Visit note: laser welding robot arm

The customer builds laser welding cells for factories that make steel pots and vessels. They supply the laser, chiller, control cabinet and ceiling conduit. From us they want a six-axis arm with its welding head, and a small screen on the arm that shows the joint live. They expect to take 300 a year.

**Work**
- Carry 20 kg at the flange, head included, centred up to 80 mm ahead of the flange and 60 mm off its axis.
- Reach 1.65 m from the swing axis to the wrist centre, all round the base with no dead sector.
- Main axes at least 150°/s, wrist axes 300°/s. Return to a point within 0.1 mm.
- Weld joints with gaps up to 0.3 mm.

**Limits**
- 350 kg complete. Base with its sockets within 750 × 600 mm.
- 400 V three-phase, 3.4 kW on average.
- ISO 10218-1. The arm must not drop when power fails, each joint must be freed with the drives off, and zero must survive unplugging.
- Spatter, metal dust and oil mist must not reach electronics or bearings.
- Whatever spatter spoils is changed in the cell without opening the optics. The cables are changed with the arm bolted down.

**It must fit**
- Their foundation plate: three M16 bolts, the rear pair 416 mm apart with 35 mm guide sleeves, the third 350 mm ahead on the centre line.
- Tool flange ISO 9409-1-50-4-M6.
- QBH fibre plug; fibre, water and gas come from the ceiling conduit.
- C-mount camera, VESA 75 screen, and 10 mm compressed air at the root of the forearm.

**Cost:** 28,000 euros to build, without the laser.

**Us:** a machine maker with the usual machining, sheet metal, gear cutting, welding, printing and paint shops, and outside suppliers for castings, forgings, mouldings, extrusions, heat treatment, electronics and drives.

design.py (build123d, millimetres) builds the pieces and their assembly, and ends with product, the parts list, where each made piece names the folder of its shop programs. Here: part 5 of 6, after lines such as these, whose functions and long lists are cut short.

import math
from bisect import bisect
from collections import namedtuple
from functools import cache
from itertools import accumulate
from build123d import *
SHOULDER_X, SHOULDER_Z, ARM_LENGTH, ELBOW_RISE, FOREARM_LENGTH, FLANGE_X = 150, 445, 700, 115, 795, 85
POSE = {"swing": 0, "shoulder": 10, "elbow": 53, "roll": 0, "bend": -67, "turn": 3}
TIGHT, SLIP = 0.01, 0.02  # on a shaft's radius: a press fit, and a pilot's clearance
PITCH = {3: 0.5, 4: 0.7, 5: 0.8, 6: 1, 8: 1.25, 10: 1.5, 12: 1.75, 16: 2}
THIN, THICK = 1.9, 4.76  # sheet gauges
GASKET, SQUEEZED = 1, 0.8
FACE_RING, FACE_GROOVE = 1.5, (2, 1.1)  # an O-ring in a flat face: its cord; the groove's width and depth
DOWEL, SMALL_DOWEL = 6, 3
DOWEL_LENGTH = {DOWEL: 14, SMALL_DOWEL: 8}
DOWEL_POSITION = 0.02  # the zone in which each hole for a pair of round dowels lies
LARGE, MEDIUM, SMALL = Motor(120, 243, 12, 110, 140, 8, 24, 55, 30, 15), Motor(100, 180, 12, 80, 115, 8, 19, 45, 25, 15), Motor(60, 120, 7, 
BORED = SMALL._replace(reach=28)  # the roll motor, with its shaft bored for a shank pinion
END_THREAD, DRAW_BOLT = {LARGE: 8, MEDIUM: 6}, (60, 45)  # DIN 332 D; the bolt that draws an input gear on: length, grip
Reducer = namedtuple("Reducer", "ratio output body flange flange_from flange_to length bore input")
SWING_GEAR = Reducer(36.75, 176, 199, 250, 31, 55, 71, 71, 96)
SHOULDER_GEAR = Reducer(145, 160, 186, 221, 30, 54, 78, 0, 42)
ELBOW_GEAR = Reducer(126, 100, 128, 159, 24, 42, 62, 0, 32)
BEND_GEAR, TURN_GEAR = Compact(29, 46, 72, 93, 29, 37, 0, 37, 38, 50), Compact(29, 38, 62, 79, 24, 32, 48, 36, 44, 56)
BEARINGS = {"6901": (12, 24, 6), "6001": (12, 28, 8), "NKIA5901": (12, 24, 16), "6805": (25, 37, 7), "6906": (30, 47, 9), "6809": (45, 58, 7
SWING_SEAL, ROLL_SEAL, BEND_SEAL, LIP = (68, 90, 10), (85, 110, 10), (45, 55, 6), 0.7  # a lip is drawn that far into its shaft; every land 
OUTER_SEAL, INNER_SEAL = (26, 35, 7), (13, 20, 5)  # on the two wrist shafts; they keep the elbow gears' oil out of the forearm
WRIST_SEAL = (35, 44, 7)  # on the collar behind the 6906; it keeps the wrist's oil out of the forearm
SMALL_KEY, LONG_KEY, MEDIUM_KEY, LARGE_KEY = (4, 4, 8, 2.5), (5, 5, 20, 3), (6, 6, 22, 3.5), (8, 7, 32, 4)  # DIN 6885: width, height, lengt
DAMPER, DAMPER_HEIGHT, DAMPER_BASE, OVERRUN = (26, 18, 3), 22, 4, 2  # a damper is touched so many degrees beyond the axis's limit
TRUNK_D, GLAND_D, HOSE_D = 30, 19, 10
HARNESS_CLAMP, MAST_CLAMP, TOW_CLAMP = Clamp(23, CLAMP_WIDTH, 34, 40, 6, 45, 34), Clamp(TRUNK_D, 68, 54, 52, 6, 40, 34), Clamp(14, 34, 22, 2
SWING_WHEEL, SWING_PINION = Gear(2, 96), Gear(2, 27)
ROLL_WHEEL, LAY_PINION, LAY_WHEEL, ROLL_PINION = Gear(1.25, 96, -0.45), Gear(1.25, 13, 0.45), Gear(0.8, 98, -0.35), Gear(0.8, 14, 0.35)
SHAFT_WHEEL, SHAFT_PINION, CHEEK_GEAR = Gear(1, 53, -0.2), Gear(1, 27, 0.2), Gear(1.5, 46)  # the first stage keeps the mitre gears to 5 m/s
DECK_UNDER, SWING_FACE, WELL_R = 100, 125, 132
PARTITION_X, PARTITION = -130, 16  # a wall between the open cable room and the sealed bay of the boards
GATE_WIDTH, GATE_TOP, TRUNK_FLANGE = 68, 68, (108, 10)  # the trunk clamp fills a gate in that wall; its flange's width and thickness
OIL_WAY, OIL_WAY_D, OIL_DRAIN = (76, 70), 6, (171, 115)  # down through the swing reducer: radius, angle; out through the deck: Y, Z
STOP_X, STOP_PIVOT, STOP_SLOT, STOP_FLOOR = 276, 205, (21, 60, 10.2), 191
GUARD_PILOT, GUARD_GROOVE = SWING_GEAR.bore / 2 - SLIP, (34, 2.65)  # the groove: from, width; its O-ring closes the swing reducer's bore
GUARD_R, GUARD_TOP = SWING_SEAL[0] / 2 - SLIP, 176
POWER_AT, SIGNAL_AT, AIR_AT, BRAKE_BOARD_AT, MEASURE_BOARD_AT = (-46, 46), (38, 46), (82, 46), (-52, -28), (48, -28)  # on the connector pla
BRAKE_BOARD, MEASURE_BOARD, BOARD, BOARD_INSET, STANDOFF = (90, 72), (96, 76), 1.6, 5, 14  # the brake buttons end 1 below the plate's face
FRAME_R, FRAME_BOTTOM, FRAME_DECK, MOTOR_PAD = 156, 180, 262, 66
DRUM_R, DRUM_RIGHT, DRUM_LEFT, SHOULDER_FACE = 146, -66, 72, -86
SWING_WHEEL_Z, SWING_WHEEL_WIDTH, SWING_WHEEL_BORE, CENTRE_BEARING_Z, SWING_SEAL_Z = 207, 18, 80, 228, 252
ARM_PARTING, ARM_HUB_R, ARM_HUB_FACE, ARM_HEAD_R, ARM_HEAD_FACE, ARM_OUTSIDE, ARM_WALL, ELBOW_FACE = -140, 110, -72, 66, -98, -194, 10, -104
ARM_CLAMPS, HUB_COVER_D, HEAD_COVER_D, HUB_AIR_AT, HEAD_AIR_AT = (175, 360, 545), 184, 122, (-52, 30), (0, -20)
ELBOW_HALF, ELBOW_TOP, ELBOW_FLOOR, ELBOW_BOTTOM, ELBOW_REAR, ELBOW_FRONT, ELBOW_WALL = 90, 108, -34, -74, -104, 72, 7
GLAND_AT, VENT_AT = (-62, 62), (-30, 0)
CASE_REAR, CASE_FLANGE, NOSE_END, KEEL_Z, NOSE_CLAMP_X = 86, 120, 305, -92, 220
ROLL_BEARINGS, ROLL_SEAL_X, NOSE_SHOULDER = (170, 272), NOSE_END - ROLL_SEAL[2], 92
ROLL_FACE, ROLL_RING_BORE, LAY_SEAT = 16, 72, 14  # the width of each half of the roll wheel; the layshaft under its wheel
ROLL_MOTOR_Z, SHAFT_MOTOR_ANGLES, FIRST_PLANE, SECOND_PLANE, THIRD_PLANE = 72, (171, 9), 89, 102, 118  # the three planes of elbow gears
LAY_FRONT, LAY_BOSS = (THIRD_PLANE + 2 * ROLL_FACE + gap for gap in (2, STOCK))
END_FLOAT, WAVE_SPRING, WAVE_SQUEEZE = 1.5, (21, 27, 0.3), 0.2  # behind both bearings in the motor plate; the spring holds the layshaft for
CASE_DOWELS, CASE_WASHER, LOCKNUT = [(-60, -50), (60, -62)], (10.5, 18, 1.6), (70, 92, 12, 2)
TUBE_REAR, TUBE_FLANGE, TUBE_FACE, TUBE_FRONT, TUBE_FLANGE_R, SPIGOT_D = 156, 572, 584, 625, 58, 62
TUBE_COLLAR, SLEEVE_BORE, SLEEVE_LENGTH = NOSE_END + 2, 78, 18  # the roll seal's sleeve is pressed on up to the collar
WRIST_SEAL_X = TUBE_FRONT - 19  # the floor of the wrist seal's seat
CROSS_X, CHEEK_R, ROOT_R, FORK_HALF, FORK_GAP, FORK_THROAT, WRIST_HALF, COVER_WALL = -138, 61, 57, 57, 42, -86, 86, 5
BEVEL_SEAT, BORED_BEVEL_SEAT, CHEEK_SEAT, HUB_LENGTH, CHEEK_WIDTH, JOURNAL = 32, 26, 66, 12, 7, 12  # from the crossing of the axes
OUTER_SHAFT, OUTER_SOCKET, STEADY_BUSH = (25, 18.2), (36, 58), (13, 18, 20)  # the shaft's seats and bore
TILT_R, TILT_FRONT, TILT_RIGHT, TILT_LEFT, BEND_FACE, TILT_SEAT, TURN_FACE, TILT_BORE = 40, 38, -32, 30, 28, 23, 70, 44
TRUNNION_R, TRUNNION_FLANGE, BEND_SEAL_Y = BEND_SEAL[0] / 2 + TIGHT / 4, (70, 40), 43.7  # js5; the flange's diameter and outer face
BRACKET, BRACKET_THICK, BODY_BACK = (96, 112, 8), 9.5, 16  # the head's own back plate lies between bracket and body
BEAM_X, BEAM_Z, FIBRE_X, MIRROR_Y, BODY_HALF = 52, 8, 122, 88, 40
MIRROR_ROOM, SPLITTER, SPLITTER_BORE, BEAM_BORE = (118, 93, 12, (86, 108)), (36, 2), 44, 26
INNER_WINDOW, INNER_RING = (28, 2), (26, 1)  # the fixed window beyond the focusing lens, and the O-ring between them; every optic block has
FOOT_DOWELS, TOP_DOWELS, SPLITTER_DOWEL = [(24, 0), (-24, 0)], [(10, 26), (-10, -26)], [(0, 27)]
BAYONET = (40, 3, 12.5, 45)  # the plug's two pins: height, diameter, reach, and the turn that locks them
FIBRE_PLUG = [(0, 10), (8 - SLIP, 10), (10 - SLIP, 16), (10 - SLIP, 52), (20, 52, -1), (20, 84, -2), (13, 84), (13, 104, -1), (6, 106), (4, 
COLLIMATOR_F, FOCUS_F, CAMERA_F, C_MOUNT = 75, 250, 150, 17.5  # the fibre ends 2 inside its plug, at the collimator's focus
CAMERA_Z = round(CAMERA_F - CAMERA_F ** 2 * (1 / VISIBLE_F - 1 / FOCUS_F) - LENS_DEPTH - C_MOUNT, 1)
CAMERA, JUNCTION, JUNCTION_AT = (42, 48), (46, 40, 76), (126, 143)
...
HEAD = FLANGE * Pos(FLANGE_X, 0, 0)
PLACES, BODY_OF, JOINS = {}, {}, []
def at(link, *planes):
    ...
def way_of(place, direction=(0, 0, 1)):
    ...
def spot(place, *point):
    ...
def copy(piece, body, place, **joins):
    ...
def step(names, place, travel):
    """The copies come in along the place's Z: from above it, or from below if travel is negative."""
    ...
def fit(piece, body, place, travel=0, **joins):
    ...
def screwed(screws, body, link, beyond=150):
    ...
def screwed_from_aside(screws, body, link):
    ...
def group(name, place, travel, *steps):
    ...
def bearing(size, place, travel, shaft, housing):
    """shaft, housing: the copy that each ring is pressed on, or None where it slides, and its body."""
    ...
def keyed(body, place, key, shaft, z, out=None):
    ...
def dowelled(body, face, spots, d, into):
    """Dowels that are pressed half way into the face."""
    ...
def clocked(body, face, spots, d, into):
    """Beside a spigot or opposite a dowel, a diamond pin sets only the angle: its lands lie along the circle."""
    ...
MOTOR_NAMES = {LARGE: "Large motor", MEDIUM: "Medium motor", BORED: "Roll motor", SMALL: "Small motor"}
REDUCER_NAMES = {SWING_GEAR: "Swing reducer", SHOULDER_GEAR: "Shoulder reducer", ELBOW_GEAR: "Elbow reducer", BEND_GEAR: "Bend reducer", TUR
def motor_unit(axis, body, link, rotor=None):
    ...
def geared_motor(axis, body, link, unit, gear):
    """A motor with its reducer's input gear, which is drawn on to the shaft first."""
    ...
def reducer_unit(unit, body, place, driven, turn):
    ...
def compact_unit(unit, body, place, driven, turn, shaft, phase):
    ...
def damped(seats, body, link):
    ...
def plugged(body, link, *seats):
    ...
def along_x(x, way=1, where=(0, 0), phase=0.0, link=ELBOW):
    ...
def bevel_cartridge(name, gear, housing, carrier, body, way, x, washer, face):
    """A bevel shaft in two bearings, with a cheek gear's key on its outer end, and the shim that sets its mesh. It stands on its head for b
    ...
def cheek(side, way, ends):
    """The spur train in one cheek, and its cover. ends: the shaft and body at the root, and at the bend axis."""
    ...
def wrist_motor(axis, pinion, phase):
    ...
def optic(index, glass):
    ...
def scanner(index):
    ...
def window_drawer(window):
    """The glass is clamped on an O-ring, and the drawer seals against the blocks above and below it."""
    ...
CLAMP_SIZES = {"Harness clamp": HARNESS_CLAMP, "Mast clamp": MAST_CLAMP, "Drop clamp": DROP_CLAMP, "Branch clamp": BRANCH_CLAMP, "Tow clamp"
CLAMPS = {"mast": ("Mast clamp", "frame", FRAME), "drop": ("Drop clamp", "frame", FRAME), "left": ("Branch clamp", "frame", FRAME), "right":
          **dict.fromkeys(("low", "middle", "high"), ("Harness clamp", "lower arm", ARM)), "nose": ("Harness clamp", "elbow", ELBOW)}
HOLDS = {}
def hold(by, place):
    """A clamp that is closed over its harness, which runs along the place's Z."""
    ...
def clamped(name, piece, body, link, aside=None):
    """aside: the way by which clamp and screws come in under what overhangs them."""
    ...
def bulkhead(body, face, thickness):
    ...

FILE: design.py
def plan():
    swing, shoulder, elbow = at(FRAME, SWING_UNIT), at(FRAME, SHOULDER_UNIT), at(ELBOW, ELBOW_UNIT)
    rotor_1 = at(FRAME, spun(on_z(FRAME_DECK, x=MOTOR_1_X), meshed(SWING_WHEEL, 0, 180, SWING_PINION)))
    pinion_z = -LARGE.collar - KEYED["Swing pinion"].length
    lay = meshed(ROLL_WHEEL, 0, LAY_ANGLE, LAY_PINION)
    roll = meshed(LAY_WHEEL, lay, math.degrees(math.atan2(ROLL_MOTOR_Z - LAY_AT[1], -LAY_AT[0])), ROLL_PINION)
    outer, inner, crossing, rearward = along_x(SECOND_PLANE), along_x(INNER_X), along_x(CROSSING, -1), way_of(ELBOW, (-120, 0, 0))
    layshaft, needles, into_mesh = along_x(LAYSHAFT_X, 1, LAY_AT, lay), along_x(LAY_FRONT, 1, LAY_AT), ELBOW * Rot(LAY_ANGLE - 90, 0, 0)
    bend, turn = (meshed(SHAFT_WHEEL, 0, angle, SHAFT_PINION) for angle in SHAFT_MOTOR_ANGLES)
    tube_seat, case_seat, plate_seat = ("Forearm tube-1", "forearm"), ("Gear case-1", "elbow"), (None, "elbow")
    panel, window, splitter, monitor = at(BASE, PANEL_SEAT), at(HEAD, WINDOW_SEAT), at(HEAD, SPLITTER_SEAT), at(ELBOW, MONITOR_SEAT)
    order = [fit("Base", "base", BASE), fit("Stop pin", "stop pin", BASE * Pos(STOP_X, 0, STOP_PIVOT), 90), screwed(STOP_SCREW, "base", BASE), fit("Drain plug", "base", at(BASE, DRAIN_SEATS["swing"]), 100),
             clocked("base", at(BASE, SWING_UNIT), *OUTPUT_DOWELS[SWING_GEAR], "Base-1"), fit("Drain O-ring", "base", BASE * Pos(*polar(*OIL_WAY), SWING_FACE - FACE_GROOVE[1] / 2), 80)]

    # Swing. The centre gear stands on the press for its bearing before it goes into the reducer; the frame's seat is warmed to 60 C, so that the outer ring enters with no load on the balls.
    order += group("frame", FRAME, 200, fit("Frame", "frame", FRAME), fit("Swing seal", "frame", at(FRAME, on_z(SWING_SEAL_Z, -1)), 120, press="Frame-1"),
                   *group("swing reducer", swing, -120, {"put": reducer_unit(SWING_GEAR, "frame", swing, "base", -POSE["swing"])},
                          *group("centre gear", swing, 60, fit("Swing reducer input", "centre gear", swing), fit("Swing wheel", "centre gear", FRAME * Pos(0, 0, SWING_WHEEL_Z), 40),
                                 screwed(SWING_WHEEL_SCREWS, "centre gear", FRAME),
                                 bearing("6816", FRAME * Pos(0, 0, CENTRE_BEARING_Z), 30, ("Swing reducer input-1", "centre gear"), ("Frame-1", "frame")))),
                   screwed(SWING_CASE_SCREWS, "frame", FRAME))
    order += [screwed(SWING_OUTPUT_SCREWS, "base", BASE),
              *group("guard tube", BASE, -280, fit("Guard tube", "base", BASE * Pos(0, 0, DECK_UNDER)), fit("Guard O-ring", "base", BASE * Pos(0, 0, DECK_UNDER + GUARD_GROOVE[0] + GUARD_GROOVE[1] / 2), 150)),
              screwed(GUARD_SCREWS, "base", BASE),
              # A bolt through the guard tube draws its cap on.
              {"put": [copy("Dust cap", "base", BASE * Pos(0, 0, DECK_UNDER + GUARD_TOP), press="Guard tube-1")], "path": [way_of(BASE, move) for move in ((0, 0, 30), (-100, 0, 0), (0, 0, 320))]},
              *group("motor 1", rotor_1, 420, motor_unit(1, "frame", FRAME, rotor_1), keyed("rotor 1", rotor_1, *motor_key(LARGE)), fit("Swing pinion", "rotor 1", rotor_1 * Pos(0, 0, pinion_z), -60),
                     fit("Pinion washer", "rotor 1", rotor_1 * Pos(0, 0, pinion_z - 3), -20), screwed(Screws(on_z(pinion_z - 3, -1), CENTRE, 8, 20, 4), "rotor 1", rotor_1)),
              screwed(MOTOR_SCREWS[0], "frame", FRAME),
              *plugged("frame", FRAME, OIL_SEATS["swing"], OIL_SEATS["shoulder"], DRAIN_SEATS["shoulder"]),
              step([copy("Harness mast", "frame", FRAME)], at(FRAME, MAST_SEAT), 300), screwed(MAST_SCREWS, "frame", FRAME)]

    # Shoulder
    order += [step(reducer_unit(SHOULDER_GEAR, "frame", shoulder, "lower arm", POSE["shoulder"]), shoulder, -250), screwed(SHOULDER_CASE_SCREWS, "frame", FRAME),
              *geared_motor(2, "frame", FRAME, SHOULDER_GEAR, shoulder * Rot(0, 0, 180)), *damped(SHOULDER_DAMPER_SEATS, "frame", FRAME),
              *group("lower arm", shoulder, -200, fit("Lower arm", "lower arm", ARM), clocked("lower arm", at(ARM, on_y(SHOULDER_FACE, 1)), *OUTPUT_DOWELS[SHOULDER_GEAR], "Lower arm-1"),
                     clocked("lower arm", at(ARM, on_y(ELBOW_FACE, 1, 0, ARM_LENGTH)), *OUTPUT_DOWELS[ELBOW_GEAR], "Lower arm-1"),
                     fit("Arm plate", "lower arm", at(ARM, ARM_PLATE_SEAT), 30), screwed(ARM_PLATE_SCREW, "lower arm", ARM)),
              screwed(SHOULDER_OUTPUT_SCREWS, "lower arm", ARM)]

    # The forearm in its gear case, with both wrist shafts. A slotted plate behind the tube's collar presses the seal home.
    # The layshaft is laid into mesh with the roll wheel, and the two go in together.
    # Each wrist shaft enters its seal over a fitting sleeve, and is backed up at its front end while its wheel and rear bearing are pressed on.
    upper = [fit("Gear case", "elbow", ELBOW),
             *group("forearm", outer, 180, fit("Forearm tube", "forearm", along_x(0)), fit("Seal sleeve", "forearm", along_x(TUBE_COLLAR - SLEEVE_LENGTH), -160, press="Forearm tube-1"),
                    fit("Roll seal", "elbow", along_x(NOSE_END, -1), 160, press="Gear case-1"),
                    bearing("71914", along_x(ROLL_BEARINGS[1]), -140, tube_seat, case_seat), fit("Roll spacer", "forearm", along_x(ROLL_BEARINGS[0] + 16), -130)),
             bearing("71914", along_x(ROLL_BEARINGS[0]), -120, tube_seat, case_seat),
             fit("Locknut", "forearm", along_x(ROLL_BEARINGS[0], -1), 100), fit("Bearing NKIA5901 outer ring", "elbow", needles, -100, press="Gear case-1"),
             *group("roll gears", outer, -110, fit("Roll wheel", "forearm", along_x(THIRD_PLANE)),
                    fit("Outer shaft seal", "forearm", along_x(THIRD_PLANE + OUTER_SEAL_SEAT[1], -1), 100, press="Roll wheel-1"),
                    fit("Roll wheel ring", "forearm", along_x(THIRD_PLANE), -100), screwed(ROLL_RING_SCREWS, "forearm", FOREARM),
                    *group("layshaft", into_mesh, 100, fit("Layshaft", "layshaft", layshaft), keyed("layshaft", layshaft, LONG_KEY, LAY_SEAT, LAYSHAFT_KEY),
                           fit("Layshaft wheel", "layshaft", along_x(SECOND_PLANE + 10, -1, LAY_AT, lay), 50, press="Layshaft-1"),
                           bearing("6001", layshaft, -30, ("Layshaft-1", "layshaft"), plate_seat), fit("Bearing NKIA5901 inner ring", "layshaft", needles, 30, press="Layshaft-1"))),
             screwed(ROLL_WHEEL_SCREWS, "forearm", FOREARM), fit("Wrist seal", "forearm", along_x(WRIST_SEAL_X), 40, press="Forearm tube-1"),
             *group("outer shaft", outer, 560, fit("Outer shaft", "outer shaft", outer), keyed("outer shaft", outer, SMALL_KEY, OUTER_SHAFT[0], OUTER_KEYS[1]),
                    fit("Steady bush", "outer shaft", outer * Pos(0, 0, OUTER_LENGTH // 2 - STEADY_BUSH[2]), 300, glue="Outer shaft-1"),
                    fit("Inner shaft seal", "outer shaft", along_x(SECOND_PLANE + INNER_SEAL[2], -1), 30, press="Outer shaft-1"),
                    fit("Large bevel gear", "outer shaft", crossing, -50, press="Outer shaft-1"),
                    bearing("6906", along_x(TUBE_FRONT, -1), 560, ("Large bevel gear-1", "outer shaft"), tube_seat),
                    fit("Retaining collar", "outer shaft", along_x(TUBE_FRONT - 9, -1), 560, press="Large bevel gear-1")),
             bearing("6805", along_x(THIRD_PLANE), -60, ("Outer shaft-1", "outer shaft"), ("Roll wheel-1", "forearm")),
             keyed("outer shaft", outer, SMALL_KEY, OUTER_SHAFT[0], OUTER_KEYS[0], rearward), fit("Bend wheel", "outer shaft", outer, -60, press="Outer shaft-1"),
             *group("inner shaft", inner, 600, fit("Inner shaft", "inner shaft", inner),
                    bearing("6901", crossing * Pos(0, 0, BORED_BEVEL_SEAT), -30, ("Inner shaft-1", "inner shaft"), ("Large bevel gear-1", "outer shaft")),
                    keyed("inner shaft", inner, SMALL_KEY, JOURNAL, INNER_KEYS[1]), fit("Small bevel gear", "inner shaft", crossing, -40, press="Inner shaft-1")),
             keyed("inner shaft", inner, SMALL_KEY, JOURNAL, INNER_KEYS[0], rearward), fit("Turn wheel", "inner shaft", along_x(FIRST_PLANE + 10, -1), 50, press="Inner shaft-1"),
             bearing("6901", inner, -30, ("Inner shaft-1", "inner shaft"), plate_seat),
             step([copy("Dowel 6x30", "elbow", along_x(ELBOW_FRONT - 7, 1, where), press="Gear case-1") for where in CASE_DOWELS], outer, -50)]

    # The motor plate with the roll motor slides over both outer rings; then the housing, and the other two wrist motors through its hatch, with a driver 200 long
    upper += group("motor plate", outer, -120, fit("Motor plate", "elbow", ELBOW), fit("Wave spring", "elbow", layshaft * Pos(0, 0, -END_FLOAT), 30), *wrist_motor(4, "Roll pinion", roll))
    upper += [step([copy("Elbow housing", "elbow", ELBOW)], outer, -200), step([copy("Case washer", "elbow", at(ELBOW, CASE_WASHER_SEAT) * Pos(*where)) for where in CASE_SCREWS.spots], outer, 220),
              screwed(CASE_SCREWS, "elbow", ELBOW), *wrist_motor(5, "Bend pinion", bend), *wrist_motor(6, "Turn pinion", turn)]

    # Wrist
    turn_unit, bend_unit, carrier = at(TILT, TURN_UNIT), at(WRIST, BEND_UNIT), at(WRIST, on_y(0))
    upper += [fit("Wrist O-ring", "forearm", along_x(RING_GROOVE[0] + RING_GROOVE[1] / 2), 80), fit("Dowel 6x14", "forearm", along_x(TUBE_FACE - 7, 1, *WRIST_DOWEL), 80, press="Forearm tube-1")]
    upper += group("wrist", outer, 120, fit("Wrist fork", "forearm", WRIST), step([copy("Tilt housing", "tilt", TILT)], outer, 120),
                   dowelled("tilt", at(TILT, BEND_UNIT), *OUTPUT_DOWELS[BEND_GEAR], "Tilt housing-1"),
                   *group("bend reducer", bend_unit, 80, *compact_unit(BEND_GEAR, "forearm", bend_unit, "tilt", POSE["bend"], "bend input", -90)),
                   screwed(BEND_CASE_SCREWS, "forearm", WRIST), screwed(BEND_OUTPUT_SCREWS, "tilt", TILT),
                   *bevel_cartridge("trunnion", "Small bevel shaft", "Trunnion", "tilt", "trunnion shaft", -1, 0, "Trunnion shim", -TILT_RIGHT), screwed(TRUNNION_SCREWS, "tilt", TILT),
                   *group("seal carrier", carrier, 60, fit("Seal carrier", "forearm", carrier), fit("Bend seal", "forearm", carrier * Pos(0, 0, BEND_SEAL_Y), 30, press="Seal carrier-1")),
                   screwed(CARRIER_SCREWS, "forearm", WRIST), bearing("6809", carrier * Pos(0, 0, FORK_HALF - 7), 40, ("Trunnion-1", "tilt"), ("Seal carrier-1", "forearm")),
                   *bevel_cartridge("left cartridge", "Large bevel shaft", "Bearing cartridge", "forearm", "left cross shaft", 1, CROSS_X, "Cartridge shim", FORK_HALF),
                   *bevel_cartridge("right cartridge", "Small bevel shaft", "Bearing cartridge", "forearm", "right cross shaft", -1, CROSS_X, "Cartridge shim", FORK_HALF),
                   *(screwed(screws, "forearm", WRIST) for screws in CARTRIDGE_SCREWS),
                   *cheek("left", 1, [("Large bevel shaft-1", "left cross shaft"), ("Bend reducer input-1", "bend input")]),
                   *cheek("right", -1, [("Small bevel shaft-2", "right cross shaft"), ("Small bevel shaft-1", "trunnion shaft")]),
                   *group("turn reducer", turn_unit, -100, *compact_unit(TURN_GEAR, "tilt", turn_unit, "flange", -POSE["turn"], "turn input", POSE["bend"]),
                          fit("Small bevel gear", "turn input", along_x(0, 1, (0, 0), -POSE["bend"], TILT), -40, glue="Turn reducer input-1")),
                   screwed(TURN_CASE_SCREWS, "tilt", TILT),
                   *group("tool flange", turn_unit, -40, fit("Tool flange", "flange", at(FLANGE, on_x(TURN_FACE))), dowelled("flange", at(FLANGE, TURN_UNIT), *OUTPUT_DOWELS[TURN_GEAR], "Tool flange-1")),
                   screwed(FLANGE_SCREWS, "flange", FLANGE))
    upper += [*screwed_from_aside(WRIST_SCREWS, "forearm", FOREARM), screwed(TUBE_SCREW, "forearm", along_x(0))]

    # Elbow
    upper += [clocked("elbow", at(ELBOW, ELBOW_CASE_SEAT), ELBOW_CASE_PIN, DOWEL, "Elbow housing-1"),
              step(reducer_unit(ELBOW_GEAR, "elbow", elbow, "lower arm", -POSE["elbow"]), elbow, -220), screwed(ELBOW_CASE_SCREWS, "elbow", ELBOW), *geared_motor(3, "elbow", ELBOW, ELBOW_GEAR, elbow),
              *damped(ELBOW_DAMPER_SEATS, "elbow", ELBOW), *plugged("elbow", ELBOW, *(seats[name] for name in ("elbow", "roll") for seats in (OIL_SEATS, DRAIN_SEATS))),
              fit("Harness gland", "elbow", at(ELBOW, GLAND_SEAT), 200), fit("Air outlet", "elbow", at(ELBOW, AIR_OUTLET_SEAT), 150)]
    order += [*group("upper arm", elbow, 300, *upper), screwed(ELBOW_OUTPUT_SCREWS, "lower arm", ARM)]

    # Boards, sockets and covers
    for piece, seat, air, screws in (("Shoulder cover", HUB_COVER_SEAT, HUB_AIR_AT, HUB_COVER_SCREWS), ("Elbow cover", HEAD_COVER_SEAT, HEAD_AIR_AT, HEAD_COVER_SCREWS)):
        order += [*group(piece.lower(), at(ARM, seat), 80, fit(piece, "lower arm", at(ARM, seat)), *bulkhead("lower arm", at(ARM, seat) * Pos(*air), THIN)), screwed(screws, "lower arm", ARM)]
    order += [fit("Bottom gasket", "base", at(BASE, BOTTOM_FACE), 40), fit("Bottom plate", "base", at(BASE, BOTTOM_SEAT), 40), screwed(BOTTOM_SCREWS, "base", BASE)]
    # The harness is drawn in through the base's rear opening, and its clamps are closed over it. It is changed the same way, with the robot on its foundation.
    order += [put for name, clamp in CLAMPS.items() for put in clamped(name, *clamp, (0, -200, 0) if name == "right" else None)]
    order += [{"put": [copy("Trunk clamp", "base", at(BASE, TRUNK_SEAT))], "path": [way_of(BASE, move) for move in ((-30, 0, 0), (0, 0, 50), (-200, 0, 0))]},
              screwed(TRUNK_SCREWS, "base", BASE), screwed(EARTH_SCREW, "base", BASE), fit("Panel gasket", "base", at(BASE, PANEL_FACE), 40)]
    order += group("connector plate", panel, 80, fit("Connector plate", "base", panel),
                   step([copy("Standoff", "base", panel * Pos(*where, THICK) * Rot(180, 0, 0), press="Connector plate-1") for where in STANDOFFS], panel, 30),
                   step([copy("Brake board", "base", at(BASE, BRAKE_BOARD_SEAT)), copy("Measurement board", "base", at(BASE, MEASURE_BOARD_SEAT))], panel, -40), screwed(BOARD_SCREWS, "base", BASE),
                   fit("Power socket", "base", at(BASE, POWER_SEAT), 40), screwed(POWER_SCREWS, "base", BASE), fit("Signal socket", "base", at(BASE, SIGNAL_SEAT), 40), screwed(SIGNAL_SCREWS, "base", BASE),
                   # The power insert is screwed into its housing, and the signal insert latched into its shell
                   fit("Power insert", "base", at(BASE, POWER_SEAT.offset(-4)), -60, press="Power socket-1"), fit("Signal insert", "base", at(BASE, SIGNAL_SEAT.offset(-4)), -60, press="Signal socket-1"),
                   *bulkhead("base", panel * Pos(*AIR_AT), THICK),
                   fit("Button membrane", "base", at(BASE, BUTTON_SEAT), 40), fit("Button guard", "base", at(BASE, BUTTON_SEAT.offset(SQUEEZED)), 40), screwed(BUTTON_SCREWS, "base", BASE))
    order += [screwed(PANEL_SCREWS, "base", BASE),
              fit("Cover gasket", "elbow", ELBOW * Pos(0, 0, ELBOW_TOP), 100), fit("Motor cover", "elbow", ELBOW * Pos(0, 0, ELBOW_TOP + SQUEEZED), 100), screwed(LID_SCREWS, "elbow", ELBOW),
              fit("Vent plug", "elbow", ELBOW * Pos(*VENT_AT, ELBOW_TOP + SQUEEZED + THICK), 40),
              fit("Hatch gasket", "elbow", at(ELBOW, HATCH_SEAT), 60), fit("Motor hatch", "elbow", at(ELBOW, HATCH_SEAT.offset(SQUEEZED)), 60), screwed(HATCH_SCREWS, "elbow", ELBOW)]
    order += screwed_from_aside(FLOOR_BOLTS, "base", BASE)

    # Welding head and monitor
    fibre, camera, junction = at(HEAD, FIBRE_SEAT), at(HEAD, CAMERA_SEAT), at(HEAD, JUNCTION_SEAT)
    order += [dowelled("flange", at(HEAD, on_x(0)), TOOL_DOWEL, DOWEL, "Tool flange-1"), step([copy("Head bracket", "flange", HEAD)], at(HEAD, on_x(0)), 60), screwed(TOOL_SCREWS, "flange", HEAD),
              dowelled("flange", at(HEAD, on_x(BRACKET_THICK - 1)), MOUNT_DOWELS, DOWEL, "Head bracket-1")]
    # The head is built, aligned and closed on a clean bench, and goes on and off the robot whole.
    order += group("head", at(HEAD, on_x(0)), 100, fit("Head body", "flange", HEAD), step([copy("Head back plate", "flange", HEAD)], at(HEAD, on_x(0)), -40), screwed(BODY_SCREWS, "flange", HEAD),
                   dowelled("flange", splitter, SPLITTER_DOWEL, SMALL_DOWEL, "Head body-1"),
                   *group("splitter", splitter, 80, fit("Splitter holder", "flange", splitter), fit("Beam splitter", "flange", at(splitter, SPLITTER_FACE), 40, glue="Splitter holder-1")),
                   screwed(SPLITTER_SCREWS, "flange", HEAD), *scanner(1), *scanner(0), *optic(0, "Collimating lens"), *optic(1, "Camera lens"), *optic(2, "Focusing lens"),
                   *group("junction box", junction, 120, fit("Junction box", "flange", junction), fit("Scanner socket", "flange", at(junction, JUNCTION_HOLES[1].plane), 40)),
                   screwed(JUNCTION_SCREWS, "flange", HEAD),
                   fit("Head gasket", "flange", at(HEAD, HEAD_LID_SEAT.offset(-SQUEEZED)), 120), fit("Head lid", "flange", at(HEAD, HEAD_LID_SEAT), 120), screwed(HEAD_LID_SCREWS, "flange", HEAD),
                   screwed(PURGE_SCREWS, "flange", HEAD),
                   fit("Fibre receiver", "flange", fibre, 60), screwed(FIBRE_SCREWS, "flange", HEAD), fit("Camera tube", "flange", camera, 60), screwed(CAMERA_SCREWS, "flange", HEAD),
                   *group("camera", camera, 60, fit("Draw tube", "flange", camera), fit("Camera", "flange", camera * Pos(0, 0, CAMERA_Z), 40)),
                   *(fit("Set screw M4x6", "flange", at(camera, holes.plane.offset(2 - SLIP)), 20) for holes in CAMERA_TUBE_HOLES[1:]),
                   dowelled("flange", window, TOP_DOWELS[:1], SMALL_DOWEL, "Optic block-3"), clocked("flange", window, TOP_DOWELS[1:], SMALL_DOWEL, "Optic block-3"),
                   fit("Window block", "flange", window, 40), screwed(WINDOW_SCREWS, "flange", HEAD),
                   *window_drawer(window), screwed(DRAWER_SCREWS, "flange", window), fit("Drawer knob", "flange", at(window, KNOB_SCREW.plane), 40), fit("Gas fitting", "flange", at(window, GAS_SEAT), 40),
                   fit("Nozzle tube", "flange", at(HEAD, NOZZLE_TUBE_SEAT), 40), fit("Nozzle", "flange", at(HEAD, NOZZLE_SEAT), 40))
    order += [screwed(MOUNT_SCREWS, "flange", HEAD),
              fit("Fibre plug", "flange", fibre, 120, clamp="Fibre receiver-1") | {"turn": {"at": spot(fibre), "axis": way_of(fibre), "angle": BAYONET[3]}},
              *clamped("tow", "Tow clamp", "flange", junction),
              *group("monitor", ELBOW, 150, fit("Monitor stand", "elbow", ELBOW),
                     step([copy("Monitor", "elbow", monitor), copy("Monitor screen", "elbow", monitor * Pos(0, 0, MONITOR[2] - 3))], monitor, 60), screwed(MONITOR_SCREWS, "elbow", ELBOW)),
              screwed(STAND_SCREWS, "elbow", ELBOW)]
    return order


# ---- Wiring. The controller, the laser source and the chiller stand in cabinets of their own.
# Rail                  source                        load and way
# 3 x 400 V, six times  one servo drive an axis       power socket 1-18 to the motors, all earths on the frame of its leading PE; 5.5, 2.8 or 1.3 A, three times that at peak
# +24V, RELEASE, 0V     controller's brake output     power socket 26-28 to the brake board (4 A fuse in +24V), and on to the six brakes; 2.9 A
# +24V, 0V              rescue battery, 2 Ah          in a power cut only: its own plug on power socket 26 and 28, for the brake buttons; 0.75 A a brake at most
# +24V_LOGIC, RS-485    controller's axis computer    signal socket 1-4 to the measurement board (0.5 A fuse), which reads the six resolvers
# +12V, video           welding controller            signal socket 5-8 to the monitor, 0.5 A; the camera has its own lead in the overhead conduit
# +15V, -15V, COMMON    welding controller            overhead conduit to the scanner socket, and on to both scanners; 1 A each
# X+, X-, Y+, Y-        welding controller            the same way, as twisted pairs, to the scanners' differential inputs; no drive current flows in them
# Fibre safety loop     laser source                  two wires in the fibre's armour, which the QBH receiver bridges; the source stops when they open
# The stop buttons are the cell's: their two channels cut the drives, drop RELEASE so that the brakes close, and inhibit the laser.
# Every motor has a screened cable. The screens are clamped on the power insert's frame, and in the motor's plug or on its earth; the resolver screens end on pins of the board.
MOTOR_LEADS = {LARGE: ("M23 6", "M12 8", 1.5, 8.5, 5.5), MEDIUM: ("M17 6", "M12 8", 0.75, 7.2, 2.8),
               **dict.fromkeys((BORED, SMALL), ("Mini-Fit 2x3", "Micro-Fit 2x4", 0.5, 6.5, 1.3))}  # plugs, mm2, the cable's diameter, amps

MOTOR_PINS = {"U": 1, "V": 2, "PE": 3, "BRAKE": 4, "0V": 5, "W": 6}  # 5 + PE: the third place is the leading earth contact
BRAKE_AMPS, RESOLVER_SOCKETS = {LARGE: 0.75, MEDIUM: 0.5, BORED: 0.3, SMALL: 0.3}, {"J2": (1, 2), "J3": (3, 4), "J4": (5, 6)}
MOTOR_COPIES = [1, 2, 1, 1, 1, 2]
CONDUIT = [((120, 358, 378), (0, 1, -0.3)), ((120, 676, 333), (0, 1, 0.1)), ((120, 945, 482), (0, 0.6, 1)), ((120, 1049, 903), (0, 0.1, 1))]  # from the tool flange


def end(on, by, place, **more):
    return {"on": on, "by": by, "at": spot(place), "out": way_of(place), "row": way_of(place, (0, 1, 0)), **more}


def led(link, *points):
    return [spot(link, *point) for point in points]


def sleeved(*via):
    return {"via": list(via), "cover": "sleeve"}


def air_hose(start, finish):
    return {"kind": "red PU hose 10x7", "d": HOSE_D, "from": start, "to": finish}


def resolver_pins(axes):
    """The nets of a resolver socket from pin 1 onward: each pair stands in one column, and the two screens in the last."""
    rows = [[net for k in axes for net in (f"EXC_{leg}", f"SIN{k}_{leg}", f"COS{k}_{leg}")] for leg in "AB"]
    return [*rows[0], "GND", *rows[1], "GND"]


def arm_harness():
    inward, gland = Rot(180, 0, 0), at(ELBOW, GLAND_SEAT)
    ends = {"power": end("Power socket-1", "heavy-duty 32", at(BASE, POWER_SEAT.offset(-4)) * inward, drawn="Power insert-1", amps=16),
            "signal": end("Signal socket-1", "M23 12", at(BASE, SIGNAL_SEAT.offset(-4)) * inward, drawn="Signal insert-1"),
            "earth": end("Screw M6x12-1", "ring M6", at(BASE, EARTH_SEAT, on_y(0, 1)), row=way_of(at(BASE, EARTH_SEAT))),
            "brake supply": {"board": "Brake board-1", "ref": "J1"}, "brakes": {"board": "Brake board-1", "ref": "J2", "keyed": "red sleeve marked BRAKES"}, "serial": {"board": "Measurement board-1", "ref": "J1"},
            **{socket: {"board": "Measurement board-1", "ref": socket, "keyed": f"sleeve marked {socket}"} for socket in RESOLVER_SOCKETS},
            "monitor": end("Monitor-1", "M8 4", at(ELBOW, MONITOR_SEAT, MONITOR_MOUTH)),
            "air in": end("Air bulkhead-3", "fitting", PLACES["Air bulkhead"][2] * Pos(0, 0, -BULKHEAD[1]) * inward),
            "air hub": end("Air bulkhead-1", "fitting", PLACES["Air bulkhead"][0] * Pos(0, 0, BULKHEAD[3]))}
    total = sum(BRAKE_AMPS[motor] for motor in MOTORS)
    wires = [["PE", "power.PE", "earth.1", "2.5 mm2 green-yellow"],
             *([net, f"power.{25 + pin}", f"brake supply.{pin}", f"0.75 mm2 {colour}", total] for pin, (net, colour) in enumerate((("+24V", "red"), ("RELEASE", "orange"), ("0V", "blue")), 1))]
    cables = [{"kind": "4x0.14 screened twisted-pair cable", "d": 4.2, "from": "signal", "to": "serial",
               "cores": [[net, str(pin), str(pin), colour, 0.2] for pin, (net, colour) in enumerate((("+24V_LOGIC", "brown"), ("GND", "white"), ("RS485_A", "green"), ("RS485_B", "yellow")), 1)]},
              {"kind": "4x0.25 screened torsion robot cable", "d": 5, "from": "signal", "to": "monitor",
               "cores": [[net, str(4 + pin), str(pin), colour, 0.5] for pin, (net, colour) in enumerate((("+12V", "brown"), ("VIDEO", "white"), ("12V_RETURN", "blue"), ("VIDEO_RETURN", "black")), 1)]},
              air_hose("air in", "air hub")]
    for k, motor in enumerate(MOTORS, 1):
        power, feedback, mm2, d, amps = MOTOR_LEADS[motor]
        housing, seat = f"{MOTOR_NAMES[motor]} housing-{MOTOR_COPIES[k - 1]}", at(FRAME if k < 3 else ELBOW, MOTOR_SEATS[k - 1])
        for name, plug, mouth in zip(("motor", "resolver"), (power, feedback), motor_sockets(motor)):
            ends[f"{name} {k}"] = end(housing, plug, at(seat, mouth), keyed=f"sleeve marked {k}", fitted_in_place=k > 3)
        phases = [[f"{phase}{k}", str(3 * k - 2 + n), str(MOTOR_PINS[phase]), colour, amps] for n, (phase, colour) in enumerate(zip("UVW", ("brown", "black", "grey")))]
        cables.append({"kind": f"4x{mm2} screened torsion robot cable 600 V", "d": d, "from": "power", "to": f"motor {k}", "cores": [*phases, ["PE", f"PE{k}", str(MOTOR_PINS["PE"]), "green-yellow"]]})
        wires += [[f"BRAKE{k}", f"brakes.{k}", f"motor {k}.{MOTOR_PINS['BRAKE']}", "0.34 mm2 red flex 600 V", BRAKE_AMPS[motor]],
                  ["0V", f"brakes.{k + 6}", f"motor {k}.{MOTOR_PINS['0V']}", "0.34 mm2 blue flex 600 V", BRAKE_AMPS[motor]]]
    for socket, axes in RESOLVER_SOCKETS.items():
        nets = resolver_pins(axes)
        for n, k in enumerate(axes):
            pins = [row * len(nets) // 2 + 3 * n + column for row in (0, 1) for column in (1, 2, 3)]
            cores = [[nets[pin - 1], str(pin), str(far), colour, 0.05] for far, (pin, colour) in enumerate(zip(pins, ("white", "green", "grey", "brown", "yellow", "pink")), 1)]
            cables.append({"kind": "7x0.14 screened twisted-pair torsion robot cable", "d": 5, "from": socket, "to": f"resolver {k}",
                           "cores": [*cores, ["GND", str((n + 1) * len(nets) // 2), "7", "black", 0.05]]})  # the seventh is the screen's drain wire
    holds = {**{name: HOLDS[name] for name in CLAMPS}, "trunk": hold("Trunk clamp-1", at(BASE, TRUNK_SEAT.offset((TRUNK_FLANGE[1] - PARTITION) / 2))),
             "gland": {"by": "Harness gland-1", "at": spot(gland, 0, 0, 6), "along": way_of(gland)}}
    rung = ARM_CLAMPS[1] - ARM_CLAMPS[0] + 1
    # The runs from the connector plate have slack for it to be tipped out by 60 degrees, which bares both boards and the cell.
    # From the foot of the guard tube to the mast the cables lie loose along the swing axis for 516, and twist by 350 degrees a metre; they are rated for 360 each way.
    runs = [["power", 220, *led(BASE, (-225, -75, 90)), "earth"], ["power", 150, *led(BASE, (-235, -65, 110)), "brake supply"], ["signal", 190, *led(BASE, (-215, 60, 110)), "serial"],
            {"via": ["power", 215, *led(BASE, (-210, -40, 100)), "trunk"], "cover": "ties"}, sleeved("brakes", 280, *led(BASE, (-215, -90, 130), (-200, -70, 40)), "trunk"),
            ["signal", 225, *led(BASE, (-210, 25, 100)), "trunk"], ["air in", 225, *led(BASE, (-205, 75, 85)), "trunk"],
            *([socket, 270, *led(BASE, (-210, 90, 130), (-205, 75, 40)), "trunk"] for socket in RESOLVER_SOCKETS),
            ["trunk", 675, *led(FRAME, (-3, 0, 110), (-6, 4, 280), (-24, 16, 450)), "mast"],
            {"via": ["mast", 260, *led(FRAME, (-28, 30, 690), (-31, -18, 735), (-34, -66, 690)), "drop"], "cover": "ties"},
            sleeved("mast", 400, *led(FRAME, (-40, 25, 700), (-110, 55, 715), (-100, 84, 615)), "left"),
            sleeved("drop", 375, *led(FRAME, (-34, -50, 420), (-12, -55, 310)), "right"),
            sleeved("right", 450, *led(FRAME, (50, -215, 320), (150, -225, 460)), "low", rung, "middle", rung, "high", 570, *led(ARM, (20, -235, 640), (130, -170, 620)), "nose"),
            ["drop", 720, *led(FRAME, (-36, -80, 480), (-30, -280, 420), (30, -320, 400), (105, -290, 470)), "air hub"],
            sleeved("left", 440, *led(FRAME, (10, 110, 420), (-60, 115, 310)), "motor 1"), ["left", 360, *led(FRAME, (15, 100, 430), (-45, 100, 345)), "resolver 1"],
            sleeved("left", 175, "motor 2"), ["left", 215, "resolver 2"],
            sleeved("nose", 250, "motor 3"), ["nose", 260, "resolver 3"], ["nose", 295, *led(ELBOW, (225, 95, -60), (275, 110, 20)), "monitor"],
            sleeved("nose", 500, *led(ELBOW, (190, 110, -70), (80, 165, 30), (-20, 185, 60)), "gland"),
            sleeved("gland", 88, "motor 4"), ["gland", 138, *led(ELBOW, (-20, 50, 70)), "resolver 4"], sleeved("gland", 88, "motor 6"), ["gland", 140, *led(ELBOW, (-20, 46, 55)), "resolver 6"],
            sleeved("gland", 178, *led(ELBOW, (-68, -10, 52)), "motor 5"), ["gland", 245, *led(ELBOW, (-66, -15, 60), (-20, -42, 57)), "resolver 5"]]
    return {"name": "Arm", "after": "Bottom plate-1", "ends": ends, "holds": holds, "runs": runs, "wires": wires, "cables": cables}


def air_lines():
    """The air goes on through the lower arm, and over the elbow to the coupling under the gear case."""
    hub, head = (place * Pos(0, 0, -BULKHEAD[1]) * Rot(180, 0, 0) for place in PLACES["Air bulkhead"][:2])
    ways = [("Air in the arm", "@upper arm", end("Air bulkhead-1", "fitting", hub), end("Air bulkhead-2", "fitting", head), 712, led(ARM, (0, -135, 130), (0, -135, 600))),
            ("Air over the elbow", "@elbow cover", end("Air bulkhead-2", "fitting", PLACES["Air bulkhead"][1] * Pos(0, 0, BULKHEAD[3])), end("Air outlet-1", "fitting", at(ELBOW, AIR_OUTLET_SEAT, OUTLET_MOUTH)),
             562, led(ARM, (50, -255, 665), (120, -190, 600)))]
    return [{"name": name, "after": after, "ends": {"in": start, "out": finish}, "runs": [["in", length, *points, "out"]], "cables": [air_hose("in", "out")]}
            for name, after, start, finish, length, points in ways]


def head_harnesses():
    plug, socket = at(HEAD, FIBRE_SEAT), PLACES["Scanner socket"][0]
    supply = [("+15V", "red", 1), ("-15V", "blue", 1), ("COMMON", "black", 1)]
    cores = [*supply, ("X+", "white", 0.01), ("X-", "brown", 0.01), *supply, ("Y+", "yellow", 0.01), ("Y-", "green", 0.01)]
    # The scanners' wires are dressed along the walls and the ceiling of the mirror room and staked there with epoxy, 20 or more from the beam's axis.
    side, ceiling = MIRROR_ROOM[3][0] + MIRROR_ROOM[0] / 2 - 1.6, BODY_TOP - 12 - 1.6
    stakes = {"a": ((62, 122, ceiling), (1, 1, 0)), "b": ((98, 140, ceiling), (1, 0, 0)), "c": ((side, 86, -12), (0, 1, 0)), "d": ((side, 116, -8), (0, 1, 0.4))}
    inside = {"name": "Scanners", "after": "Screw M3x20-1",
              "ends": {"socket": end("Scanner socket-1", "lead", socket * Pos(0, 0, -6) * Rot(180, 0, 90), pitch=1.2),
                       **{f"scanner {k}": end(f"Scanner-{k}", "solder", at(HEAD, lead), pitch=1.3) for k, lead in enumerate(SCANNER_LEADS, 1)}},
              "holds": {name: {"by": "glue", "on": "Head body-1", "at": spot(HEAD, *point), "along": way_of(HEAD, way)} for name, (point, way) in stakes.items()},
              "runs": [{"via": [*way, *led(HEAD, (*JUNCTION_AT, BODY_TOP - 6)), "socket"], "cover": "twisted"} for way in (("scanner 1", 31, "a", 45, "b", 64), ("scanner 2", 37, "c", 32, "d", 94))],
              "wires": [[net, f"socket.{pin + 1}", f"scanner {pin // 5 + 1}.{pin % 5 + 1}", f"AWG26 {colour} PTFE", amps] for pin, (net, colour, amps) in enumerate(cores)]}
    arch = [(FIBRE_X, 110, 345), (120, 225, 430)]
    slack = {"fibre": (end("Fibre plug-1", "lead", plug * Pos(0, 0, FIBRE_PLUG[-1][1])), {"kind": "yellow armoured laser fibre", "d": 6}, 440, arch),
             **{f"water {k}": (end("Fibre plug-1", "fitting", at(plug, port)), {"kind": "white PU hose 6x4", "d": 6}, length, [(FIBRE_X, y, 310), arch[1]])
                for k, port, y, length in zip((1, 2), WATER_PORTS, (55, 120), (485, 440))}}
    towed = {"scanners": (end("Scanner socket-1", "M12 12", socket * Pos(0, 0, 12) * Rot(0, 0, 90), exit=way_of(HEAD)),
                          {"kind": "10x0.25 screened twisted-pair robot cable", "d": 7.5, "cores": [[net, str(pin), str(pin), *core] for pin, (net, *core) in enumerate(cores, 1)]}, 45, []),
             "camera": (end("Camera-1", "M8 4", PLACES["Camera"][0] * Pos(0, 0, CAMERA[1] + 6)), {"kind": "camera cable", "d": 4, "amps": 0.2}, 455, [(52, 40, 320), (60, 140, 200), (90, 180, 70)]),
             "gas": (end("Gas fitting-1", "fitting", PLACES["Gas fitting"][0] * Pos(0, 0, GAS_FITTING[3])), {"kind": "black PU hose 6x4", "d": 6}, 360, [(15, 110, -80), (50, 180, -20), (105, 190, 60)])}
    mouth = HEAD * Plane(CONDUIT[0][0], (1, 0, 0), -Vector(CONDUIT[0][1])).location
    ends = {name: line[0] for name, line in (slack | towed).items()}
    ends |= {f"{name} on": {"by": "open", "body": "flange", "at": spot(mouth, *where, 0), "out": way_of(mouth)} for name, where in zip([*slack, "tow"], ((0, 9), (-7, 5.5), (7, 5.5), (0, -5)))}
    runs = [*([name, length, *led(HEAD, *points), "tow" if name in towed else f"{name} on"] for name, (_, _, length, points) in (slack | towed).items()),
            {"via": ["tow", 335, "tow on"], "cover": "braid"}]
    return [inside, {"name": "Head", "after": "Fibre plug-1", "ends": ends, "holds": {"tow": HOLDS["tow"]}, "runs": runs,
                     "cables": [{**line[1], "from": name, "to": "tow on" if name in towed else f"{name} on"} for name, line in (slack | towed).items()]}]


def overhead_conduit():
    """The cell's conduit, which brings the head's lines down from the ceiling."""
    # The cell's balancer carries it. The braid from the tow clamp is taut first and tows it, so that no plug, water hose or fibre is pulled.
    return {"d": 28, "finish": "black rubber", "through": [["flange" if k < 2 else "base", spot(HEAD, *point), way_of(HEAD, way)] for k, (point, way) in enumerate(CONDUIT)]}


# ---- What each piece is
WHITE, IRON, CAST_ALUMINIUM, BILLET, GEAR_STEEL, SHEET_STEEL = "#e6e7e1 paint", "ductile iron", "aluminium A356", "aluminium 6061-T6", "case-hardening steel 16MnCr5", "steel DC01"
PLATE_STEEL, GREY, BLACK = "mild steel S235", "#6c6b60 anodised", "#1c1c1e anodised"
MADE = {(IRON, WHITE): ["Base", "Frame", "Lower arm", "Forearm tube"],
        (CAST_ALUMINIUM, WHITE): ["Elbow housing", "Gear case", "Wrist fork", "Side cover"],
        (BILLET, WHITE): ["Motor plate", "Tilt housing"],
        (BILLET, "aluminium"): ["Dust cap", "Bearing cartridge", "Seal carrier", "Motor sleeve", "Nozzle tube"],
        (BILLET, GREY): ["Head body", "Optic block", "Junction box", "Window block", "Window drawer"],
        (BILLET, BLACK): ["Head bracket", "Head back plate", "Splitter holder", "Lens ring", "Window ring", "Camera tube", "Draw tube"],
        ("aluminium 5052-H32", WHITE): ["Motor cover"],
        ("aluminium 5052-H32", GREY): ["Head lid"],
        (SHEET_STEEL, WHITE): ["Shoulder cover", "Elbow cover", "Motor hatch"],
        (PLATE_STEEL, WHITE): ["Monitor stand", "Harness mast"],
        (PLATE_STEEL, "black paint"): ["Connector plate"],
        (SHEET_STEEL, "black paint"): ["Bottom plate", "Button guard", "Arm plate"],
        (GEAR_STEEL, "steel"): ["Swing wheel", *KEYED, "Roll pinion", "Roll wheel", "Roll wheel ring", "Layshaft", "Idler gear", "Small bevel shaft", "Large bevel shaft", "Small bevel gear", "Large bevel gear",
                                "Seal sleeve"],
        ("steel C45", "steel"): ["Roll spacer", "Outer shaft", "Idler pin", "Trunnion", "Tool flange"],
        ("hardened shaft steel", "steel"): ["Inner shaft"],
        ("steel C45", "blackened steel"): ["Stop pin", "Guard tube"],
        ("stainless steel 304", "stainless steel"): ["Cartridge shim", "Trunnion shim"],
        ("copper", "nickel"): ["Nozzle"],
        ("rubber NBR", "black rubber"): ["Cover gasket", "Hatch gasket", "Cheek gasket", "Panel gasket", "Bottom gasket", "Head gasket", "Button membrane"],
        ("FR4", "green"): ["Brake board", "Measurement board"]}
MOTOR_RATINGS = {LARGE: ("AC servo motor 400 V 2.5 kW, 9 N m, up to 4500 rpm", 11500), MEDIUM: ("AC servo motor 400 V 1.2 kW, 4 N m, up to 4500 rpm", 5600),
                 SMALL: ("AC servo motor 400 V 0.5 kW, 1.3 N m, up to 6000 rpm, keyed shaft 14 x 30", 1600),
                 BORED: ("AC servo motor 400 V 0.5 kW, 1.3 N m, up to 6000 rpm, gear-unit shaft bored 9 H6 and cross-drilled for a shank pinion", 1600)}
MOTOR_SHARES = {"housing": (0.24, WHITE), "stator": (0.39, "copper"), "rotor": (0.21, "steel"), "brake": (0.11, "blackened steel"), "resolver": (0.02, "brass"), "bearing": (0.015, "steel")}
REDUCER_RATINGS = {SWING_GEAR: ("hollow cycloidal reducer RV-120C, 1176 N m, tilting moment 3920 N m", 19500),
                   SHOULDER_GEAR: ("cycloidal reducer RV-125N, 1225 N m", 14700), ELBOW_GEAR: ("cycloidal reducer RV-42N, 412 N m", 6700),
                   BEND_GEAR: ("compact cycloidal reducer with cross-roller bearing, sealed, its input shaft on two bearings, 44 N m", 1200),
                   TURN_GEAR: ("compact cycloidal reducer with cross-roller bearing, sealed, its input shaft on two bearings, 21 N m", 850)}


def inside_threads(holes):
    return [{"male": False, "d": holes.d, "pitch": holes.pitch, "from": spot(holes.plane.location, *where, 0), "to": spot(holes.plane.location, *where, -holes.depth)} for where in holes.spots]


def outside_thread(d, pitch, start, end):
    return [{"male": True, "d": d, "pitch": pitch, "from": [0, 0, start], "to": [0, 0, end]}]


NOZZLE_THREAD = tapped(on_z(74), CENTRE, 16, 12, 1)
OUTSIDE_THREADS = {"Lens ring": (32, 1, 0, 6), "Window ring": (32, 1, 0, 3.5), "Nozzle tube": (30, 1.5, -10, -3), "Nozzle": (16, 1, -9, -2), "Draw tube": (25.4, 0.794, CAMERA_Z + 1.6, CAMERA_Z + 5),
                   "Forearm tube": (LOCKNUT[0], LOCKNUT[3], TUBE_REAR, 169)}
INSIDE_THREADS = {"Window drawer": DRAWER_HOLES[1:2], "Optic block": OPTIC_HOLES[1:2], "Window block": WINDOW_HOLES[1:2], "Nozzle tube": [NOZZLE_THREAD]}


def bought(name, finish, grams, material="steel", threads=None):
    return {"bought": name, "finish": finish, "material": material, "grams": round(grams, 1), **({"threads": threads} if threads else {})}


def pieces():
    table = {name: {"folder": name.lower().replace(" ", "_"), "material": material, "finish": finish} for (material, finish), names in MADE.items() for name in names}
    for name, thread in OUTSIDE_THREADS.items():
        table[name]["threads"] = outside_thread(*thread)
    for name, tables in INSIDE_THREADS.items():
        table[name].setdefault("threads", []).extend(thread for holes in tables for thread in inside_threads(holes))
    for name in PLACES:
        kind, _, size = name.rpartition(" ")
        if standard := {"Screw": "ISO4762", "Button screw": "ISO7380", "Set screw": "ISO4026", "Dowel": "ISO2338"}.get(kind):
            table[name] = {"bought": f"{standard} {size}"}
        elif kind == "Floor bolt":
            table[name] = bought("hex head foundation bolt M16 class 8.8 with washer, as far as it stands above the floor", "blackened steel", 115,
                                 threads=outside_thread(16, PITCH[16], -24, -FLOOR_BOLTS.length)) | {"hosted": True}
        elif kind == "Key":
            table[name] = bought(f"parallel key DIN 6885 A {size}", "steel", math.prod(map(int, size.split("x"))) * 0.0073)
    for size, grams in (("6901", 0), ("6001", 0), ("NKIA5901", 40), ("6805", 0), ("6906", 50), ("6809", 40), ("6816", 150), ("71914", 340)):
        kind = {"71914": "angular-contact ball bearing", "NKIA5901": "needle roller and angular-contact ball bearing", "6906": "C3 ball bearing"}.get(size, "ball bearing")
        for part, share in (("inner ring", 0.35), ("outer ring", 0.65)):
            table[f"Bearing {size} {part}"] = bought("{} {}, {} x {} x {}".format(kind, size, *BEARINGS[size]), "steel", grams * share) if grams else {"bought": f"BEARING {size}"}
    for motor, (rating, grams) in MOTOR_RATINGS.items():
        name, rating = MOTOR_NAMES[motor], f"{rating}, with 24 V brake, resolver and oil-tight shaft"
        table |= {f"{name} {part}": bought(rating, finish, grams * share) for part, (share, finish) in MOTOR_SHARES.items()}
        table[f"{name} O-ring"] = bought(rating, "black rubber", 1, "rubber NBR")
    for motor in END_THREAD:
        table[f"{MOTOR_NAMES[motor]} rotor"]["threads"] = inside_threads(shaft_end_thread(motor))
    for unit, (rating, grams) in REDUCER_RATINGS.items():
        name, rating = REDUCER_NAMES[unit], f"{rating}, {unit.ratio}:1"
        shares = {"case": 0.3, "output": 0.62, "input": 0.04, "bearing": 0.02} if isinstance(unit, Reducer) else {"case": 0.68, "output": 0.25, "input": 0.045, "bearing": 0.015, "pilot bearing": 0.01}
        table |= {f"{name} {part}": bought(rating, "steel", grams * share) for part, share in shares.items()}
        table[f"{name} output"]["threads"] = inside_threads(OUTPUT_THREADS[unit])
        if isinstance(unit, Reducer):
            table |= {f"{name} seal": bought(rating, "black rubber", 30, "rubber FKM"), f"{name} O-ring": bought(rating, "black rubber", 2, "rubber NBR")}
    table["Swing reducer input"]["threads"] = inside_threads(CENTRE_GEAR_THREADS)
    table["Elbow reducer case"]["finish"] = WHITE
    table["Button screw M5x8"]["finish"] = "zinc steel"
    monitor = "8 inch video monitor 12 V 6 W, VESA 75"
    return table | {
        "Swing seal": bought("radial shaft seal {} x {} x {} with dust lip".format(*SWING_SEAL), "black rubber", 35, "rubber FKM"),
        "Roll seal": bought("radial shaft seal {} x {} x {} with dust lip".format(*ROLL_SEAL), "black rubber", 50, "rubber FKM"),
        "Outer shaft seal": bought("radial shaft seal {} x {} x {}".format(*OUTER_SEAL), "black rubber", 6, "rubber FKM"),
        "Inner shaft seal": bought("radial shaft seal {} x {} x {}".format(*INNER_SEAL), "black rubber", 2, "rubber FKM"),
        "Wrist seal": bought("radial shaft seal {} x {} x {}".format(*WRIST_SEAL), "black rubber", 8, "rubber FKM"),
        "Bend seal": bought("radial shaft seal {} x {} x {}".format(*BEND_SEAL), "black rubber", 10, "rubber FKM"),
        "Wrist O-ring": {"bought": "ORING 59x2"},
        "Guard O-ring": {"bought": "ORING 68x2"},
        **{name: {"bought": f"ORING {bore}x{FACE_RING}"} for name, bore in (("Drain O-ring", OIL_WAY_D + 1), ("Window O-ring", WINDOW_SEAL))},
        "Drawer O-ring": bought(f"O-ring {DRAWER_SEAL - DRAWER_STRETCH} x {FACE_RING}, stretched on to its {DRAWER_SEAL} seat", "black rubber", 0.4, "rubber FKM"),
        **{f"Diamond pin {d}x{length}": bought(f"hardened diamond locating pin, shank {d} m6, {length} long", "steel", 0.0047 * d * d * length) for d, length in DOWEL_LENGTH.items()},
        "Spring pin": bought("spring pin ISO 8752, {} x {}".format(*CROSS_PIN), "blackened steel", 0.4, "spring steel"),
        "Servo cleat": bought("servo mounting cleat for M4, step 3", "stainless steel", 3, "stainless steel 303"),
        "Retaining ring": bought("retaining ring (circlip) DIN 471, 12 x 1", "blackened steel", 0.5, "spring steel") | {"flexible": True},
        "Wave spring": bought("wave washer for a 28 mm ball bearing, {} x {} x {}".format(*WAVE_SPRING), "blackened steel", 0.5, "spring steel") | {"flexible": True},
        "Standoff": {"bought": f"STANDOFF M3x{STANDOFF}"},
        "Retaining collar": bought("hardened inner ring IR 30 x 35 x 16, plunge-ground for a shaft seal", "steel", 31),
        "Steady bush": bought("sintered bronze bush {} x {} x {}".format(*STEADY_BUSH), "bronze", 15, "phosphor bronze"),
        "Case washer": bought("hardened washer ISO 7092, {} x {} x {}, 300 HV".format(*CASE_WASHER), "blackened steel", 2),
        "Pinion washer": bought("large washer ISO 7094, 9 x 28 x 3", "steel", 13),
        "Locknut": bought("self-locking bearing nut M70 x 2", "blackened steel", 220, threads=inside_threads(tapped(on_z(LOCKNUT[2]), CENTRE, LOCKNUT[0], *LOCKNUT[2:]))),
        "Damper": bought(f"block buffer {DAMPER[0]} x {DAMPER[1]} x {DAMPER_HEIGHT}, 90 Shore A, on a steel base", "light grey plastic", 22, "rubber NBR"),
        "Vent plug": bought("membrane vent plug M10 x 1, IP67", "light grey plastic", 2, "PA6", outside_thread(10, 1, 0, -8)),
        "Oil plug": bought("sealing plug DIN 908 M10 x 1 with captive seal", "blackened steel", 7, threads=outside_thread(10, 1, 0, -8)),
        "Drain plug": bought("taper plug DIN 906 M10 x 1", "blackened steel", 4, threads=outside_thread(10, 1, 0, -8)),
        **{name: bought(f"two-part cable clamp for {sizes.bore} mm", "black plastic" if sizes is TOW_CLAMP else "light grey plastic", 0.013 * sizes.width * sizes.height, "PA6")
           for name, sizes in CLAMP_SIZES.items()},
        "Trunk clamp": bought(f"split cable-entry clamp with sealing insert, for {TRUNK_D} mm", "light grey plastic", 70, "PA6"),
        "Harness gland": bought("cable gland M32 x 1.5", "black plastic", 30, "PA6", outside_thread(GLAND[0], 1.5, 0, -GLAND[1])),
        "Air bulkhead": bought("push-in bulkhead union for 10 mm hose, M16 x 1", "nickel", 25, "brass", outside_thread(BULKHEAD[0], 1, 0, -BULKHEAD[1])),
        "Bulkhead nut": bought("bulkhead nut M16 x 1", "nickel", 5, "brass", inside_threads(tapped(on_z(5), CENTRE, BULKHEAD[0], 5, 1))),
        "Air outlet": bought("self-closing air coupling for 10 mm hose, on a swivel stud M8", "nickel", 60, "brass", outside_thread(8, 1.25, 0, -10)),
        "Drawer knob": bought(f"knurled thumb screw DIN 464 M{KNOB_SCREW.size} x {KNOB_SCREW.length}", "blackened steel", 8, threads=outside_thread(KNOB_SCREW.size, PITCH[KNOB_SCREW.size], 0, -KNOB_SCREW.length)),
        "Gas fitting": bought("push-in fitting M5 for 6 mm hose", "nickel", 5, "brass", outside_thread(5, 0.8, 0, -GAS_FITTING[1])),
        "Power socket": bought("heavy-duty bulkhead housing, size 16B", "dark grey paint", 130, "aluminium"),
        "Power insert": bought("heavy-duty crimp insert, 32 pins and leading PE, 500 V 16 A, with a screen frame that has six more PE terminals", "grey plastic", 70, "PC"),
        "Signal socket": bought("M23 flange receptacle shell", "nickel", 45, "brass"),
        "Signal insert": bought("M23 crimp insert, 12 pins", "black plastic", 10, "PA6"),
        "Scanner socket": bought("M12 panel socket, 12 pins, M16 x 1.5", "nickel", 15, "brass", outside_thread(16, 1.5, 0, -6)),
        "Scanner": bought("galvanometer scanner 28 mm, 15 V 1 A, with mirror and a driver with differential input", "steel", 220),
        "Fibre receiver": bought("QBH receiver with bayonet clamp ring, dust seal and interlock contacts", "stainless steel", 380),
        "Fibre plug": bought("water-cooled QBH plug of the delivery fibre", "stainless steel", 300),
        "Camera": bought("C-mount video camera 12 V 2 W", "black paint", 110, "aluminium", inside_threads(CAMERA_THREAD)),
        "Monitor": bought(monitor, "black plastic", 600, "ABS", inside_threads(MONITOR_THREADS)),
        "Monitor screen": bought(monitor, "#141a26 plastic", 100, "glass"),
        "Collimating lens": bought(f"fused silica lens 30 mm, f {COLLIMATOR_F}", "clear", 9, "glass"),
        "Focusing lens": bought(f"fused silica lens 30 mm, f {FOCUS_F}", "clear", 9, "glass"),
        "Inner window": bought("fused silica window {} x {}, anti-reflection coated".format(*INNER_WINDOW), "clear", 3, "glass"),
        "Inner O-ring": bought("O-ring {} x {}".format(*INNER_RING), "black rubber", 0.1, "rubber FKM"),
        "Camera lens": bought(f"achromat with laser filter 30 mm, f {CAMERA_F}", "clear", 10, "glass"),
        "Protective window": bought("fused silica window 30 x 2", "clear", 3, "glass"),
        "Beam splitter": bought("dichroic mirror 36 x 2 for 45 degrees, 1070 nm", "clear", 4, "glass")}


def tolerances():
    """The holes for each pair of round dowels are reamed in one set-up, and gauged on every piece."""
    tables = {"Gear case": CASE_HOLES, "Motor plate": PLATE_HOLES, "Elbow housing": ELBOW_HOLES, "Head bracket": BRACKET_HOLES, "Head back plate": BACK_PLATE_HOLES}
    return {name: {"general": "ISO 2768-mK", "features": [{"at": spot(holes.plane.location, *where, -holes.depth / 2), "size": "H7", "position": DOWEL_POSITION}
                                                          for holes in table if holes.kind == "ream" and len(holes.spots) > 1 for where in holes.spots]} for name, table in tables.items()}


def hinge(name, on, moves, place, **more):
    return {"name": name, "type": "hinge", "on": on, "moves": moves, "at": spot(place), "axis": way_of(place), **more}
